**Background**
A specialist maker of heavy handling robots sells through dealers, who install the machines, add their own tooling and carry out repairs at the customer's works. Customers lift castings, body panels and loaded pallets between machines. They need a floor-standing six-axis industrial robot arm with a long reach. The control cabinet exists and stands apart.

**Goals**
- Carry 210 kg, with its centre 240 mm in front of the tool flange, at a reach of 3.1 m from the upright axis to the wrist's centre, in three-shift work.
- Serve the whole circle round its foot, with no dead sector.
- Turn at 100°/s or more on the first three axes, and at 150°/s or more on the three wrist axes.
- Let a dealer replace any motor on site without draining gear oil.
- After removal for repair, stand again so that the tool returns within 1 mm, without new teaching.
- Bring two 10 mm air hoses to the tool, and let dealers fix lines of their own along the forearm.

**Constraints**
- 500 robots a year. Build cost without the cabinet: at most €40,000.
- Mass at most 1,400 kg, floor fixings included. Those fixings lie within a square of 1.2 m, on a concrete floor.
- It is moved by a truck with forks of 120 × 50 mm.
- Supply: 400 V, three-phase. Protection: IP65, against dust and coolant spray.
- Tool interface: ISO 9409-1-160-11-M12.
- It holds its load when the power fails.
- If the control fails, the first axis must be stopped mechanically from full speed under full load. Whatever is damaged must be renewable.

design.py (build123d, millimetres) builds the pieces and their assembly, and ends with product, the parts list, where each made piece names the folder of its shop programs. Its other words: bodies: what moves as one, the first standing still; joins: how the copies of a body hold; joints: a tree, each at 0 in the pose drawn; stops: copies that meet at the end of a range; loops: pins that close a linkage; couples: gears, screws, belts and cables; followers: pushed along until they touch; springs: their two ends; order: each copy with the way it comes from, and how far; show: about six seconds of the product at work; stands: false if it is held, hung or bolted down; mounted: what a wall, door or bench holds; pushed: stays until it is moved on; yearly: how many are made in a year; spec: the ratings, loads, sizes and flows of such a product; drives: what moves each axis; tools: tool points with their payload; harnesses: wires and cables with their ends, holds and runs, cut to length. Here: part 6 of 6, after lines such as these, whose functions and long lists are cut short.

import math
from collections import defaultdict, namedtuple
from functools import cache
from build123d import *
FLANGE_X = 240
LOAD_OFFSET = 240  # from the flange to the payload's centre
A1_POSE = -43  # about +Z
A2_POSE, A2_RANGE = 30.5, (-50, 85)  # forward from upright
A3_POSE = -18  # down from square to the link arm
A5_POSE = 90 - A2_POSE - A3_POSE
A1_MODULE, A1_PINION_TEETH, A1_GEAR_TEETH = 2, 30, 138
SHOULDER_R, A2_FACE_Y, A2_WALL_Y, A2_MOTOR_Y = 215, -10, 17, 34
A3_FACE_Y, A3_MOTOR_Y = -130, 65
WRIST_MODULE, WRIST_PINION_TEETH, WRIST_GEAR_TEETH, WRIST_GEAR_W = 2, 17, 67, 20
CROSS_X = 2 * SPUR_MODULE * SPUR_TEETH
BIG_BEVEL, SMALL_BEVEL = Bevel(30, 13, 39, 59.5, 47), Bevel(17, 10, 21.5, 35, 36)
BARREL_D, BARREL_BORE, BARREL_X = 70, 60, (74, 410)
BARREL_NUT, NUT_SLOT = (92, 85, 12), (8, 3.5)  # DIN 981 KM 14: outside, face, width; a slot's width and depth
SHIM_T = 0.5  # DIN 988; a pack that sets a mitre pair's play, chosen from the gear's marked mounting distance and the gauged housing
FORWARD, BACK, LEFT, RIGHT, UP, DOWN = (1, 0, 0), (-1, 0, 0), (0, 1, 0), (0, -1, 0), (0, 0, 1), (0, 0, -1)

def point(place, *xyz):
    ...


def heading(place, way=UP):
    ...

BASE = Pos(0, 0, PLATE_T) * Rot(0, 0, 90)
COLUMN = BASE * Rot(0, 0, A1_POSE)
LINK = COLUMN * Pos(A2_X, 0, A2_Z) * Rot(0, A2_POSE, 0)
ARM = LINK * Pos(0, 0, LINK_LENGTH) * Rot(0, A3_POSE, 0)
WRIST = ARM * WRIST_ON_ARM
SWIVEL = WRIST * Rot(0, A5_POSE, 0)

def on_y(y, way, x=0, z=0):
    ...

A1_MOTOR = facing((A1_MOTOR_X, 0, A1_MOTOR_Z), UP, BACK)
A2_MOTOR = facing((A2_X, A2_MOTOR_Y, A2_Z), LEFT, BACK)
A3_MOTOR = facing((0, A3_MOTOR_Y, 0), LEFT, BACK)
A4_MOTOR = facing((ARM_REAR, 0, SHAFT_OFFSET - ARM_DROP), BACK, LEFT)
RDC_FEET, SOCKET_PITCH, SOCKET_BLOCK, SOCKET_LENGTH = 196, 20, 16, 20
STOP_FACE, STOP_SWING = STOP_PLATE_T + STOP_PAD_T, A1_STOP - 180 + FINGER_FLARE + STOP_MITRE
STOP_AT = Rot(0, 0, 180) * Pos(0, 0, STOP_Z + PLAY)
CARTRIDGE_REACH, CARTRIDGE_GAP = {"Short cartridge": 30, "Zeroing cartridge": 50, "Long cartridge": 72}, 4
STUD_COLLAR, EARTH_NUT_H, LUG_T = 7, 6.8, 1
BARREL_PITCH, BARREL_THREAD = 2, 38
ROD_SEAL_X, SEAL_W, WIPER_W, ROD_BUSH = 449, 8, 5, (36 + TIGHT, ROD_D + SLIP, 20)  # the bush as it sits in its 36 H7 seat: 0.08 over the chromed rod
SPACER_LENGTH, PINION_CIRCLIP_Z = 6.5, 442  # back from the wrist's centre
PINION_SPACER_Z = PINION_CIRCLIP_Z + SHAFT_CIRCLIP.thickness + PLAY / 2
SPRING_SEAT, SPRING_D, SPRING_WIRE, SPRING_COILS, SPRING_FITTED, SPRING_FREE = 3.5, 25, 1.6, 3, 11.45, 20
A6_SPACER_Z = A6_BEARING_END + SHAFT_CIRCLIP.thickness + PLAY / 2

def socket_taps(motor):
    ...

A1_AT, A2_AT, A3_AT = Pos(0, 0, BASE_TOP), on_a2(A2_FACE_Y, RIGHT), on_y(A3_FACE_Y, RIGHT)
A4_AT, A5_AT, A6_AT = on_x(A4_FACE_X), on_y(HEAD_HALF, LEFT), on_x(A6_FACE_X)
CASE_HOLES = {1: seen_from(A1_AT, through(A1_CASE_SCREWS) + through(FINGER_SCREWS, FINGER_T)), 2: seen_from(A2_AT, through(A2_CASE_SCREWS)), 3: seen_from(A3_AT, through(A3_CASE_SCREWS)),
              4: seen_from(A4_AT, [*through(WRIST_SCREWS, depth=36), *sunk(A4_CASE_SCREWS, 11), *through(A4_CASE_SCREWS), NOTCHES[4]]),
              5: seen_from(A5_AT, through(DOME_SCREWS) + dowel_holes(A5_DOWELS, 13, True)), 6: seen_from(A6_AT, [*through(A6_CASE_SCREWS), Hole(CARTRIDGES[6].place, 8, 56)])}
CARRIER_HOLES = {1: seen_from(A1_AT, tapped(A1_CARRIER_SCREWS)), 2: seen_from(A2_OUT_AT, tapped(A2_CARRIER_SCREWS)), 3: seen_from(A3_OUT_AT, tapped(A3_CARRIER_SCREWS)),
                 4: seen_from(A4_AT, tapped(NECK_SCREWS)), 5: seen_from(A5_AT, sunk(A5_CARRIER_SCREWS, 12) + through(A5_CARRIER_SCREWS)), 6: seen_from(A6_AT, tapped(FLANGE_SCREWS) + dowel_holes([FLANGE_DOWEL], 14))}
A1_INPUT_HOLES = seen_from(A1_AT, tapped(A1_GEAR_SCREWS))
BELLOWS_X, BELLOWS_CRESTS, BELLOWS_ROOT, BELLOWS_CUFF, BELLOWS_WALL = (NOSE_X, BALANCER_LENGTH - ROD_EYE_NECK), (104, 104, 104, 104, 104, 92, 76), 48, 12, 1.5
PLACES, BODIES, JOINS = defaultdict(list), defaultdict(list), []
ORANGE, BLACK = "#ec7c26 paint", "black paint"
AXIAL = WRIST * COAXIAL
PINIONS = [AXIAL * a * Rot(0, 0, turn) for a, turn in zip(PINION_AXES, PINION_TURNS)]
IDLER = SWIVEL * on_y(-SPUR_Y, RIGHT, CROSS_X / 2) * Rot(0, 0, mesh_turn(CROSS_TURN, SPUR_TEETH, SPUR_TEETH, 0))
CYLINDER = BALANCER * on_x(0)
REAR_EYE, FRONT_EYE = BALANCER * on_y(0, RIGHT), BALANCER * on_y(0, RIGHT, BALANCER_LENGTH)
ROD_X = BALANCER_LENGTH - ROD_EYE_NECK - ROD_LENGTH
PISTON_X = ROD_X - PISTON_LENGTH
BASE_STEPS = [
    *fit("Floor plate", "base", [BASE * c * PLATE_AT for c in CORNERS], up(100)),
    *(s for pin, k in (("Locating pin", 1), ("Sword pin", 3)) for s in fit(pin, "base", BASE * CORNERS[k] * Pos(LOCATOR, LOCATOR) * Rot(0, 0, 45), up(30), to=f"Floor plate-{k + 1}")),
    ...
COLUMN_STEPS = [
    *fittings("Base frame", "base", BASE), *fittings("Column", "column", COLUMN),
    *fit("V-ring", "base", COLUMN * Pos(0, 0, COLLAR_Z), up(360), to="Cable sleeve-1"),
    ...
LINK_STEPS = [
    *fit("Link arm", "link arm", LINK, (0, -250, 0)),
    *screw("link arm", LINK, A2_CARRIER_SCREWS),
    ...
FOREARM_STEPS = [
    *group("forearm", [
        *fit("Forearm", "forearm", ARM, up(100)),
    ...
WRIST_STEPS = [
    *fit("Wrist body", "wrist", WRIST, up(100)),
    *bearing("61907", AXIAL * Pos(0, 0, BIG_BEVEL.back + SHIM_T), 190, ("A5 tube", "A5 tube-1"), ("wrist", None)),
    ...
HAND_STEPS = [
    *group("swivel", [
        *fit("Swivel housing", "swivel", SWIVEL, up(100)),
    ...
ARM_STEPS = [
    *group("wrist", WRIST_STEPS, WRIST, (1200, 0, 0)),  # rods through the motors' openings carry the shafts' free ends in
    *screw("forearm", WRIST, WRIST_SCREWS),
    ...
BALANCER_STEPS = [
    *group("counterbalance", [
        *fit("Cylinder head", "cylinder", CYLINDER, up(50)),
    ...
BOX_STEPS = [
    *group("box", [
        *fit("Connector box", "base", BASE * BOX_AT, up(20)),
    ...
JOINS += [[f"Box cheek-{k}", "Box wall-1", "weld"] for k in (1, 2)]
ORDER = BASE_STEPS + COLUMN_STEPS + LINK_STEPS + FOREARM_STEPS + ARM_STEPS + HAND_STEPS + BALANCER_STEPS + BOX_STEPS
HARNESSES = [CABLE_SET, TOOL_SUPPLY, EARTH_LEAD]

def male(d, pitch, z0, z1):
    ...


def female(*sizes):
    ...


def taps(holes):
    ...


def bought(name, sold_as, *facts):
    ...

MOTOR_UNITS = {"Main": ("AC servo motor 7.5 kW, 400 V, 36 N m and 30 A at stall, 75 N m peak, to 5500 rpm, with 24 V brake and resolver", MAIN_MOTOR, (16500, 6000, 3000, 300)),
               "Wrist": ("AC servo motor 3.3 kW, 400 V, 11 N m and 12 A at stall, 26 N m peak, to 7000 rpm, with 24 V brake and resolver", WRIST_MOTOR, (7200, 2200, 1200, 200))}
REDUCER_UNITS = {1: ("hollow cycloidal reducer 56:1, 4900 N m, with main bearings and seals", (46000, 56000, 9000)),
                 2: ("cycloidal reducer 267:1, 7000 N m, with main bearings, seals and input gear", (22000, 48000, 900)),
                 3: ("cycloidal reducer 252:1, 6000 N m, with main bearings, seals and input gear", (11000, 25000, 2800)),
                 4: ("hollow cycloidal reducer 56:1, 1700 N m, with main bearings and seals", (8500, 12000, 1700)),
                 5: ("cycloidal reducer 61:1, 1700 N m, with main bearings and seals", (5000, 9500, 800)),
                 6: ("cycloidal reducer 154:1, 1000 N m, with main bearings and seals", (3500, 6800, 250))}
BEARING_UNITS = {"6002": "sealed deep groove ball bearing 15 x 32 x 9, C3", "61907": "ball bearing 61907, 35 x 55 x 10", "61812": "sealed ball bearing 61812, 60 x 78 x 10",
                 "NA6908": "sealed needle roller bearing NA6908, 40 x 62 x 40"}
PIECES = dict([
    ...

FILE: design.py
    bought("Resolver socket", "angled M17 signal socket, 8 poles, rotatable, IP67", "zinc", BLACK, 45, [male(16, 1, 0, -6)]),
    bought("Anchor rod", "ROD M20x75"),
    bought("Anchor washer", "ISO7089 M20"),
    bought("Anchor nut", "ISO4032 M20"),
    bought("Hold-down bolt", "ISO4017 M24x60"),
    bought("Hold-down washer", "ISO7089 M24"),
    bought("Dome washer", "ISO7089 M8"),  # 300 HV
    bought("Connecting shaft", "high-modulus carbon fibre tube 32 x 28, 200 GPa, cut to length", "carbon fibre", "black plastic", 325),
    bought("Coupling spring", f"compression spring, wire {SPRING_WIRE}, mean diameter {SPRING_D}, {SPRING_COILS} coils, free length {SPRING_FREE}", "spring steel", "bright steel", 3.7),
    bought("Shaft circlip", "shaft circlip DIN 471 15 x 1, groove 14.3 x 1.1", "spring steel", "blackened steel", 0.7),
    bought("Bore circlip", "bore circlip DIN 472 32 x 1.2, groove 33.7 x 1.3", "spring steel", "blackened steel", 2.3),
    bought("Tube circlip", "bore circlip DIN 472 55 x 2, groove 58 x 2.15", "spring steel", "blackened steel", 8.3),
    bought("Shaft seal", "rotary shaft seal 15 x 26 x 7, type A, fkm", "rubber FKM", "black rubber", 6),
    bought("Trunnion seal", "rotary shaft seal 60 x 72 x 4, springless, nbr", "rubber NBR", "black rubber", 9),
    bought("Gearcase seal", "O-ring 182 x 2.5, nbr, laid in a lobed groove", "rubber NBR", "black rubber", 3.5),
    bought("Rod bush", "wrapped composite bush 32 x 36 x 20", "steel", "bronze", 31),
    bought("Barrel nut", "slotted lock nut DIN 981 KM 14, M70x2", "steel", "blackened steel", 240, [female(BARREL_D, BARREL_PITCH, 0, BARREL_NUT[2])]),
    bought("Bonded seal M8", "bonded seal M8, 8.7 x 14 x 1, nitrile", "steel", "zinc steel", 0.6),
    bought("Bonded seal M12", "bonded seal M12, 12.7 x 18 x 1.5, nitrile, 400 bar", "steel", "zinc steel", 1.1),
    bought("Bonded seal M22", "bonded seal M22, 22.7 x 30 x 2, nitrile, 400 bar", "steel", "zinc steel", 3.4),
    bought("Copper ring", "flat sealing ring DIN 7603 16 x 20 x 1.5, copper, for M16", "copper", "copper", 1.4),
    bought("Shim 15", "shim ring DIN 988 15 x 21 x 0.5", "steel", "bright steel", 0.7),
    bought("Shim 35", "shim ring DIN 988 35 x 45 x 0.5", "steel", "bright steel", 2.5),
    bought("Taper plug M8", "taper screw plug DIN906 M8x1, steel, hexagon socket 4", "steel", "blackened steel", 2.5, [male(8, 1, 0, -8)]),
    bought("Taper plug M10", "taper screw plug DIN906 M10x1, steel, hexagon socket 5", "steel", ORANGE, 4, [male(10, 1, 0, -8)]),
    bought("Taper plug M16", "taper screw plug DIN906 M16x1.5, steel, hexagon socket 8", "steel", "zinc steel", 12, [male(16, 1.5, 0, -10)]),
    bought("Lock nut", "ISO7040 M10"),
    bought("Clinch nut M4", "CLINCH M4"),
    bought("Clinch nut M5", "CLINCH M5"),
    bought("Tube plug", "tube end plug or cap, plug for tube dia. 30 x 1-2.5", "polyethylene", "black plastic", 4),
    bought("Panel spacer", "distance ring 5.3 x 9 x 2", "brass", "nickel", 0.7),
    bought("Key 5x5", "parallel key DIN6885 A 5 x 5 x 12, steel C45", "steel C45", "bright steel", 2),
    bought("Key 8x7", "parallel key DIN6885 A 8 x 7 x 16, steel C45", "steel C45", "bright steel", 6),
    bought("Dowel 8x24", "hardened dowel pin 8 m6 x 24, steel, ISO 8734", "hardened steel, 60 HRC", "bright steel", 9.5),
    bought("Dowel 8x40", "hardened dowel pin 8 m6 x 40, steel, ISO 8734", "hardened steel, 60 HRC", "bright steel", 15.8),
    bought("Sleeve seal", "rotary shaft seal 130 x 160 x 12, type AS with dust lip, nbr", "rubber NBR", "black rubber", 150),
    bought("V-ring", "V-ring seal VA 130, nbr", "rubber NBR", "black rubber", 25),
    bought("Input seal", "rotary shaft seal 45 x 62 x 8, type A, fkm", "rubber FKM", "black rubber", 22),
    bought("Sealing cap", "sealing cap VK 65 x 10, nbr on a steel cup", "rubber NBR", "black rubber", 40),
    bought("Rod seal", "hydraulic rod seal 32 x 42 x 7, polyurethane u-cup, 400 bar", "TPU", "blue plastic", 4),
    bought("Rod wiper", "rod wiper 32 x 42 x 5, polyurethane in a steel case", "TPU", "blue plastic", 7),
    bought("Piston seal", "hydraulic piston seal 60 x 50 x 7, polyurethane u-cup with its running lip outside, 400 bar", "TPU", "blue plastic", 6),
    bought("Guide ring", "split piston guide ring 60 x 57 x 5.9", "POM", "black plastic", 2.3),
    bought("Oil plug", "magnetic screw plug DIN908 M16x1.5, steel, hexagon socket 8", "steel", "zinc steel", 22, [male(16, 1.5, 0, -12)]),
    *(bought(name, f"gauge cartridge M8 with cap and sliding pin, reach {reach}, for the zeroing probe", "steel", "yellow plastic", 35, [male(8, 1.25, 0, -8)]) for name, reach in CARTRIDGE_REACH.items()),
    bought("Grease nipple", "ball-head lubricator M6", "steel", "zinc steel", 3, [male(6, 1, 0, -5.5)]),
    bought("Breather", "breather M6 with filter and cap", "steel", "yellow plastic", 15, [male(6, 1, 0, -7)]),
    bought("Buffer", "polyurethane buffer 44 x 30, stud M10", "TPU", "white plastic", 80, [male(10, 1.5, 0, -12)]),
    bought("Accumulator", "diaphragm accumulator 0.95 L, 330 bar, nitrogen, M22x1.5", "steel", BLACK, 5200, [male(22, 1.5, 0, -19)]),
    bought("Pressure gauge", "pressure gauge 63, 0 to 400 bar, back entry M12x1.5", "stainless steel 304", "stainless steel", 220, [male(12, 1.5, 0, -13.5)]),
    bought("Burst disc", "burst disc plug 330 bar, M12x1.5", "steel", "zinc steel", 45, [male(12, 1.5, 0, -13.5)]),
    bought("Filling valve", "hydraulic filling and bleed valve with cap, 400 bar, M12x1.5", "steel", "yellow plastic", 70, [male(12, 1.5, 0, -13.5)]),
    bought("Bleed valve", "hydraulic test and bleed coupling with cap, 400 bar, M8x1", "steel", "zinc steel", 45, [male(8, 1, 0, -8)]),
    bought("Bellows", "rod bellows 62 / 32, 104 across, 50 to 320 long, with ten screened vents and a band clamp on each cuff", "rubber NBR", "black rubber", 190),
    bought("Thick clamp", "hinged conduit clamp 68", "PA6", "black plastic", 160),
    bought("Thin clamp", "hinged conduit clamp 48", "PA6", "black plastic", 110),
    bought("Harness clip", "hinged cable clamp 34", "PA6", "black plastic", 50),
    bought("Small clip", "hinged cable clamp 21", "PA6", "black plastic", 35),
    bought("Power gland", "brass cable gland M20 x 1.5, cable 7 to 13 mm, IP68", "brass", "nickel", 47, [male(20, 1.5, 0, -7)]),
    bought("Resolver gland", "brass cable gland M20 x 1.5, cable 5 to 9 mm, IP68", "brass", "nickel", 47, [male(20, 1.5, 0, -7)]),
    bought("Hose gland", "brass cable gland M20 x 1.5, cable 7 to 13 mm, IP68", "brass", "nickel", 47, [male(20, 1.5, 0, -7)]),
    bought("Cable set gland", "brass barrier gland M50 x 1.5, filled with compound round each core and the sleeve's end, IP68", "brass", "nickel", 420, [male(50, 1.5, 0, -12)]),
    bought("Gland nut M20", "lock nut M20 x 1.5 for a cable gland", "brass", "nickel", 5, [female(20, 1.5, 0, 3)]),
    bought("Gland nut M50", "lock nut M50 x 1.5 for a cable gland", "brass", "nickel", 48, [female(50, 1.5, 0, 5)]),
    bought("Tube clamp", "pipe clamp DIN 3015-1, 30 mm", "PP", "dark green plastic", 50),
    bought("Power inlet", "heavy-duty bulkhead housing 24 B with six motor modules, 690 V, 40 A without end, flange gasket, back potted round the cores, IP65", "aluminium A380", "light grey paint", 520),
    bought("Power plug", "heavy-duty hood 24 B with locking clip, side entry M40", "aluminium A380", "light grey paint", 680),
    bought("Data inlet", "M17 panel socket, 8 poles, with potted lead, IP67", "brass", "nickel", 45, [male(20, 1, 0, -14)]),
    bought("Board socket", "M12 socket, 8 poles, angled for a board, screened, rear-mounted with O-ring, IP67", "zinc", "nickel", 18, [male(12, 1, 0, SOCKET_LENGTH)]),
    bought("Socket nut", "flat nut M12x1 for a panel socket", "brass", "nickel", 2, [female(12, 1, 0, 3)]),
    bought("Air inlet", "bulkhead push-in fitting for hose 10, M20x1", "brass", "nickel", 60, [male(20, 1, 0, -22)]),
    bought("Panel grommet", "closed stepped grommet for a 60 hole in 3 mm sheet", "rubber EPDM", "black rubber", 30),
    bought("Blanking cap", "blanking cap M20x1 with O-ring", "brass", "nickel", 30, [male(20, 1, 0, -7)]),
    bought("Earth stud", "earth stud M8, double-ended", "brass", "brass", 22, [male(8, 1.25, 0, -18), male(8, 1.25, STUD_COLLAR, 22)]),
    *(bought(f"{name} {part}", sold_as, "steel", BLACK if part == "motor" else "bright steel", g, taps(socket_taps(size)) if part == "motor" else ())
      for name, (sold_as, size, grams) in MOTOR_UNITS.items() for part, g in zip(("motor", "rotor", "brake", "resolver"), grams)),
    *(bought(f"A{axis} reducer {part}", sold_as, "steel", finish, g, taps(holes)) for axis, (sold_as, grams) in REDUCER_UNITS.items() for part, finish, g, holes in
      zip(("case", "carrier", "input"), (ORANGE, BLACK if axis in (1, 6) else ORANGE, "bright steel"), grams, (CASE_HOLES[axis], CARRIER_HOLES[axis], A1_INPUT_HOLES if axis == 1 else ()))),
    *(bought(f"{name} {side} ring", sold_as, "bearing steel 100Cr6", "bright steel") for name, sold_as in BEARING_UNITS.items() for side in ("inner", "outer")),
    *(bought(name, name.replace("Screw", "ISO4762")) for name in PLACES if name.startswith("Screw M"))])


def hinge(name, on, moves, place, way=UP, span=None):
    return {"name": name, "type": "hinge", "on": on, "moves": moves, "at": point(place), "axis": heading(place, way), **({"range": span} if span else {})}


def shaft(name, on, place, way=UP):
    return hinge(name, on, name, place, way)


def gears(follows, drive, ratio, *between):
    return {"follows": follows, "drive": drive, "ratio": ratio, "between": between}


def reduces(axis, follows, ratio, output="carrier"):
    return {**gears(follows, f"A{axis}", ratio, f"A{axis} reducer input-1", f"A{axis} reducer {output}-1"), "unit": True}


def drive(axis, kind, number, rated, peak, speed, **more):
    return {"joint": f"A{axis}", "by": [f"{kind} motor-{number}", f"{kind} rotor-{number}"], "rated": rated, "peak": peak, "speed": speed, "brake": True, **more}


WRIST_RATIO = WRIST_GEAR_TEETH / WRIST_PINION_TEETH
product = {
    "name": "Six-axis industrial robot, 210 kg at 3.1 m",
    "yearly": 500,
    "pieces": PIECES,
    "bodies": dict(BODIES),
    "joins": JOINS,

    "joints": [
        hinge("A1", "base", "column", BASE * A1_AT * Pos(0, 0, 60), span=[-185 - A1_POSE, 185 - A1_POSE]),  # the controller's limits, short of the stops
        hinge("A2", "column", "link arm", LINK * Pos(0, A2_FACE_Y - 47), LEFT, [end - A2_POSE for end in A2_RANGE]),  # -140 to -5 from level
        hinge("A3", "link arm", "forearm", ARM * Pos(0, A3_FACE_Y - 34), LEFT, [-210 - A3_POSE, 65 - A3_POSE]),  # -120 to +155 from stretched
        hinge("A4", "forearm", "wrist", WRIST * A4_AT, span=[-350, 350]),
        hinge("A5", "wrist", "swivel", WRIST, LEFT, [-125 - A5_POSE, 125 - A5_POSE]),
        hinge("A6", "swivel", "flange", SWIVEL * A6_AT, span=[-350, 350]),
        shaft("A1 input", "column", COLUMN * A1_AT * Pos(0, 0, 40)),
        shaft("A1 rotor", "column", COLUMN * A1_MOTOR),
        shaft("A2 rotor", "column", COLUMN * A2_MOTOR),
        shaft("A3 rotor", "forearm", ARM * A3_MOTOR),
        shaft("A4 input", "forearm", WRIST * A4_AT),
        shaft("A4 rotor", "forearm", ARM * A4_MOTOR, DOWN),
        shaft("A5 input", "wrist", WRIST * A5_AT),
        shaft("A5 tube", "wrist", AXIAL * Pos(0, 0, BIG_BEVEL.back + SHIM_T)),
        shaft("A5 with A4", "forearm", PINIONS[1] * Pos(0, 0, PINION_SPACER_Z + SPACER_LENGTH / 2)),
        shaft("A5 rotor", "A5 with A4", PINIONS[1] * Pos(0, 0, PINION_SPACER_Z + SPACER_LENGTH / 2)),
        shaft("A6 input", "swivel", SWIVEL * A6_AT),
        shaft("front cross shaft", "swivel", SWIVEL * on_y(-60, RIGHT, CROSS_X)),
        shaft("idler", "swivel", IDLER * Pos(0, 0, 8)),
        shaft("rear cross shaft", "swivel", WRIST * on_y(-80, RIGHT)),
        shaft("A6 with A5", "wrist", AXIAL * Pos(0, 0, A6_SPACER_Z + SPACER_LENGTH / 2)),
        shaft("A6 rotor", "A6 with A5", AXIAL * Pos(0, 0, A6_SPACER_Z + SPACER_LENGTH / 2)),
        hinge("balancer swing", "column", "cylinder", REAR_EYE),
        {"name": "balancer stroke", "type": "slide", "on": "cylinder", "moves": "rod", "at": point(CYLINDER, 0, 0, ROD_SEAL_X + 2 * SEAL_W), "axis": heading(CYLINDER),
         "range": [BARREL_X[0] - PISTON_X, BARREL_X[1] - ROD_X]},
        hinge("trailing stop", "base", "stop", BASE * STOP_AT, span=[-STOP_SWING, STOP_SWING])],  # it slides in its cast arc, under the cover
    "loops": [{"between": ["rod", "link arm"], "at": point(FRONT_EYE), "axis": heading(FRONT_EYE)}],
    "stops": [{"joint": "trailing stop", "at": side * STOP_SWING, "between": [f"Stop pad-{k}", "Base frame-1"]} for k, side in ((1, 1), (2, -1))],
    "followers": [{"joint": "trailing stop", "between": [f"Stop pad-{k}", "Stop finger-1"], "pushed": True} for k in (1, 2)],
    "springs": [{"copy": "Bellows-1", "from": ["cylinder", point(CYLINDER, 0, 0, BELLOWS_X[0])], "to": ["rod", point(CYLINDER, 0, 0, BELLOWS_X[1])]},
                *({"copy": f"Coupling spring-{k + 1}", "from": [f"A{k + 4} rotor", point(p)], "to": [f"A{k + 4} rotor", point(p, 0, 0, SPRING_FITTED)]} for k, p in enumerate(PLACES["Coupling spring"]))],
    "couples": [
        reduces(1, "A1 input", -56),
        gears("A1 rotor", "A1 input", -A1_GEAR_TEETH / A1_PINION_TEETH, "A1 pinion-1", "Centre gear-1"),
        reduces(2, "A2 rotor", 267),
        reduces(3, "A3 rotor", -252),
        reduces(4, "A4 input", -56),
        gears("A4 rotor", "A4 input", -WRIST_RATIO, "A4 pinion-1", "A4 gear-1"),
        reduces(5, "A5 input", 61, "case"),
        gears("A5 tube", "A5 input", -1, "A5 bevel gear-1", "A5 input gear-1"),
        gears("A5 rotor", "A5 tube", -WRIST_RATIO, "A5 pinion-1", "A5 gear-1"),
        gears("A5 with A4", "A4", WRIST_RATIO, "A5 pinion-1", "A5 gear-1"),
        reduces(6, "A6 input", 154),
        gears("front cross shaft", "A6 input", -1, "Cross shaft-1", "A6 bevel gear-2"),
        gears("idler", "front cross shaft", -1, "Idler gear-1", "Spur gear-1"),
        gears("rear cross shaft", "idler", -1, "Spur gear-2", "Idler gear-1"),
        gears("A6 with A5", "A5", 1, "A6 bevel gear-1", "Cross shaft-2"),
        gears("A6 rotor", "rear cross shaft", -1, "A6 bevel gear-1", "Cross shaft-2")],
    # Rated torques are held without end, at 80% of stall torque times ratio or less; top speeds are reached in short moves, on the motors' peak curves.
    "drives": [
        drive(1, "Main", 1, 4900, 12000, 123), drive(2, "Main", 2, 6200, 15000, 115), drive(3, "Main", 3, 5800, 12000, 112),
        drive(4, "Wrist", 2, 1700, 4000, 150), drive(5, "Wrist", 3, 1700, 4000, 150, **{"with": "A4"}), drive(6, "Wrist", 1, 1000, 2400, 219, **{"with": "A5"})],  # the A6 motor turns with A4 too
    "tools": [{"on": "Tool flange-1", "at": point(SWIVEL, FLANGE_X + LOAD_OFFSET, 0, 0), "payload_kg": 210}],
    "harnesses": HARNESSES,
    "order": ORDER,
    "show": [
        {"move": {"A2": 22, "A3": 12, "A5": -34}, "seconds": 1},
        {"move": {"A2": -25, "A3": 15, "A5": 10}, "seconds": 1},
        {"move": {"A1": 190, "A2": -35, "A3": -10, "A4": 90, "A5": -40, "A6": 180}, "seconds": 2},
        {"move": {"A1": 190, "A2": 10, "A3": 20, "A4": 0, "A5": -30, "A6": 0}, "seconds": 1.2},
        {"move": {"A1": 0, "A2": 0, "A3": 0, "A4": 0, "A5": 0, "A6": 0}, "seconds": 2}],
    "stands": False,  # it is anchored to the floor
    "mounted": [f"Floor plate-{k + 1}" for k in range(4)] + [f"Anchor rod-{k + 1}" for k in range(12)],
    "spec": {"grams": 1154000 + 4 * 14000,
             "volts": 400, "ip": 65, "mates": [["Tool flange-1", "PCD 160"]],
             "loads": [{"on": "Tool flange-1", "newtons": 2060, "way": DOWN, "at": point(SWIVEL, FLANGE_X, 0, 0)}, {"in": "Barrel-1", "bar": 250}]},
}
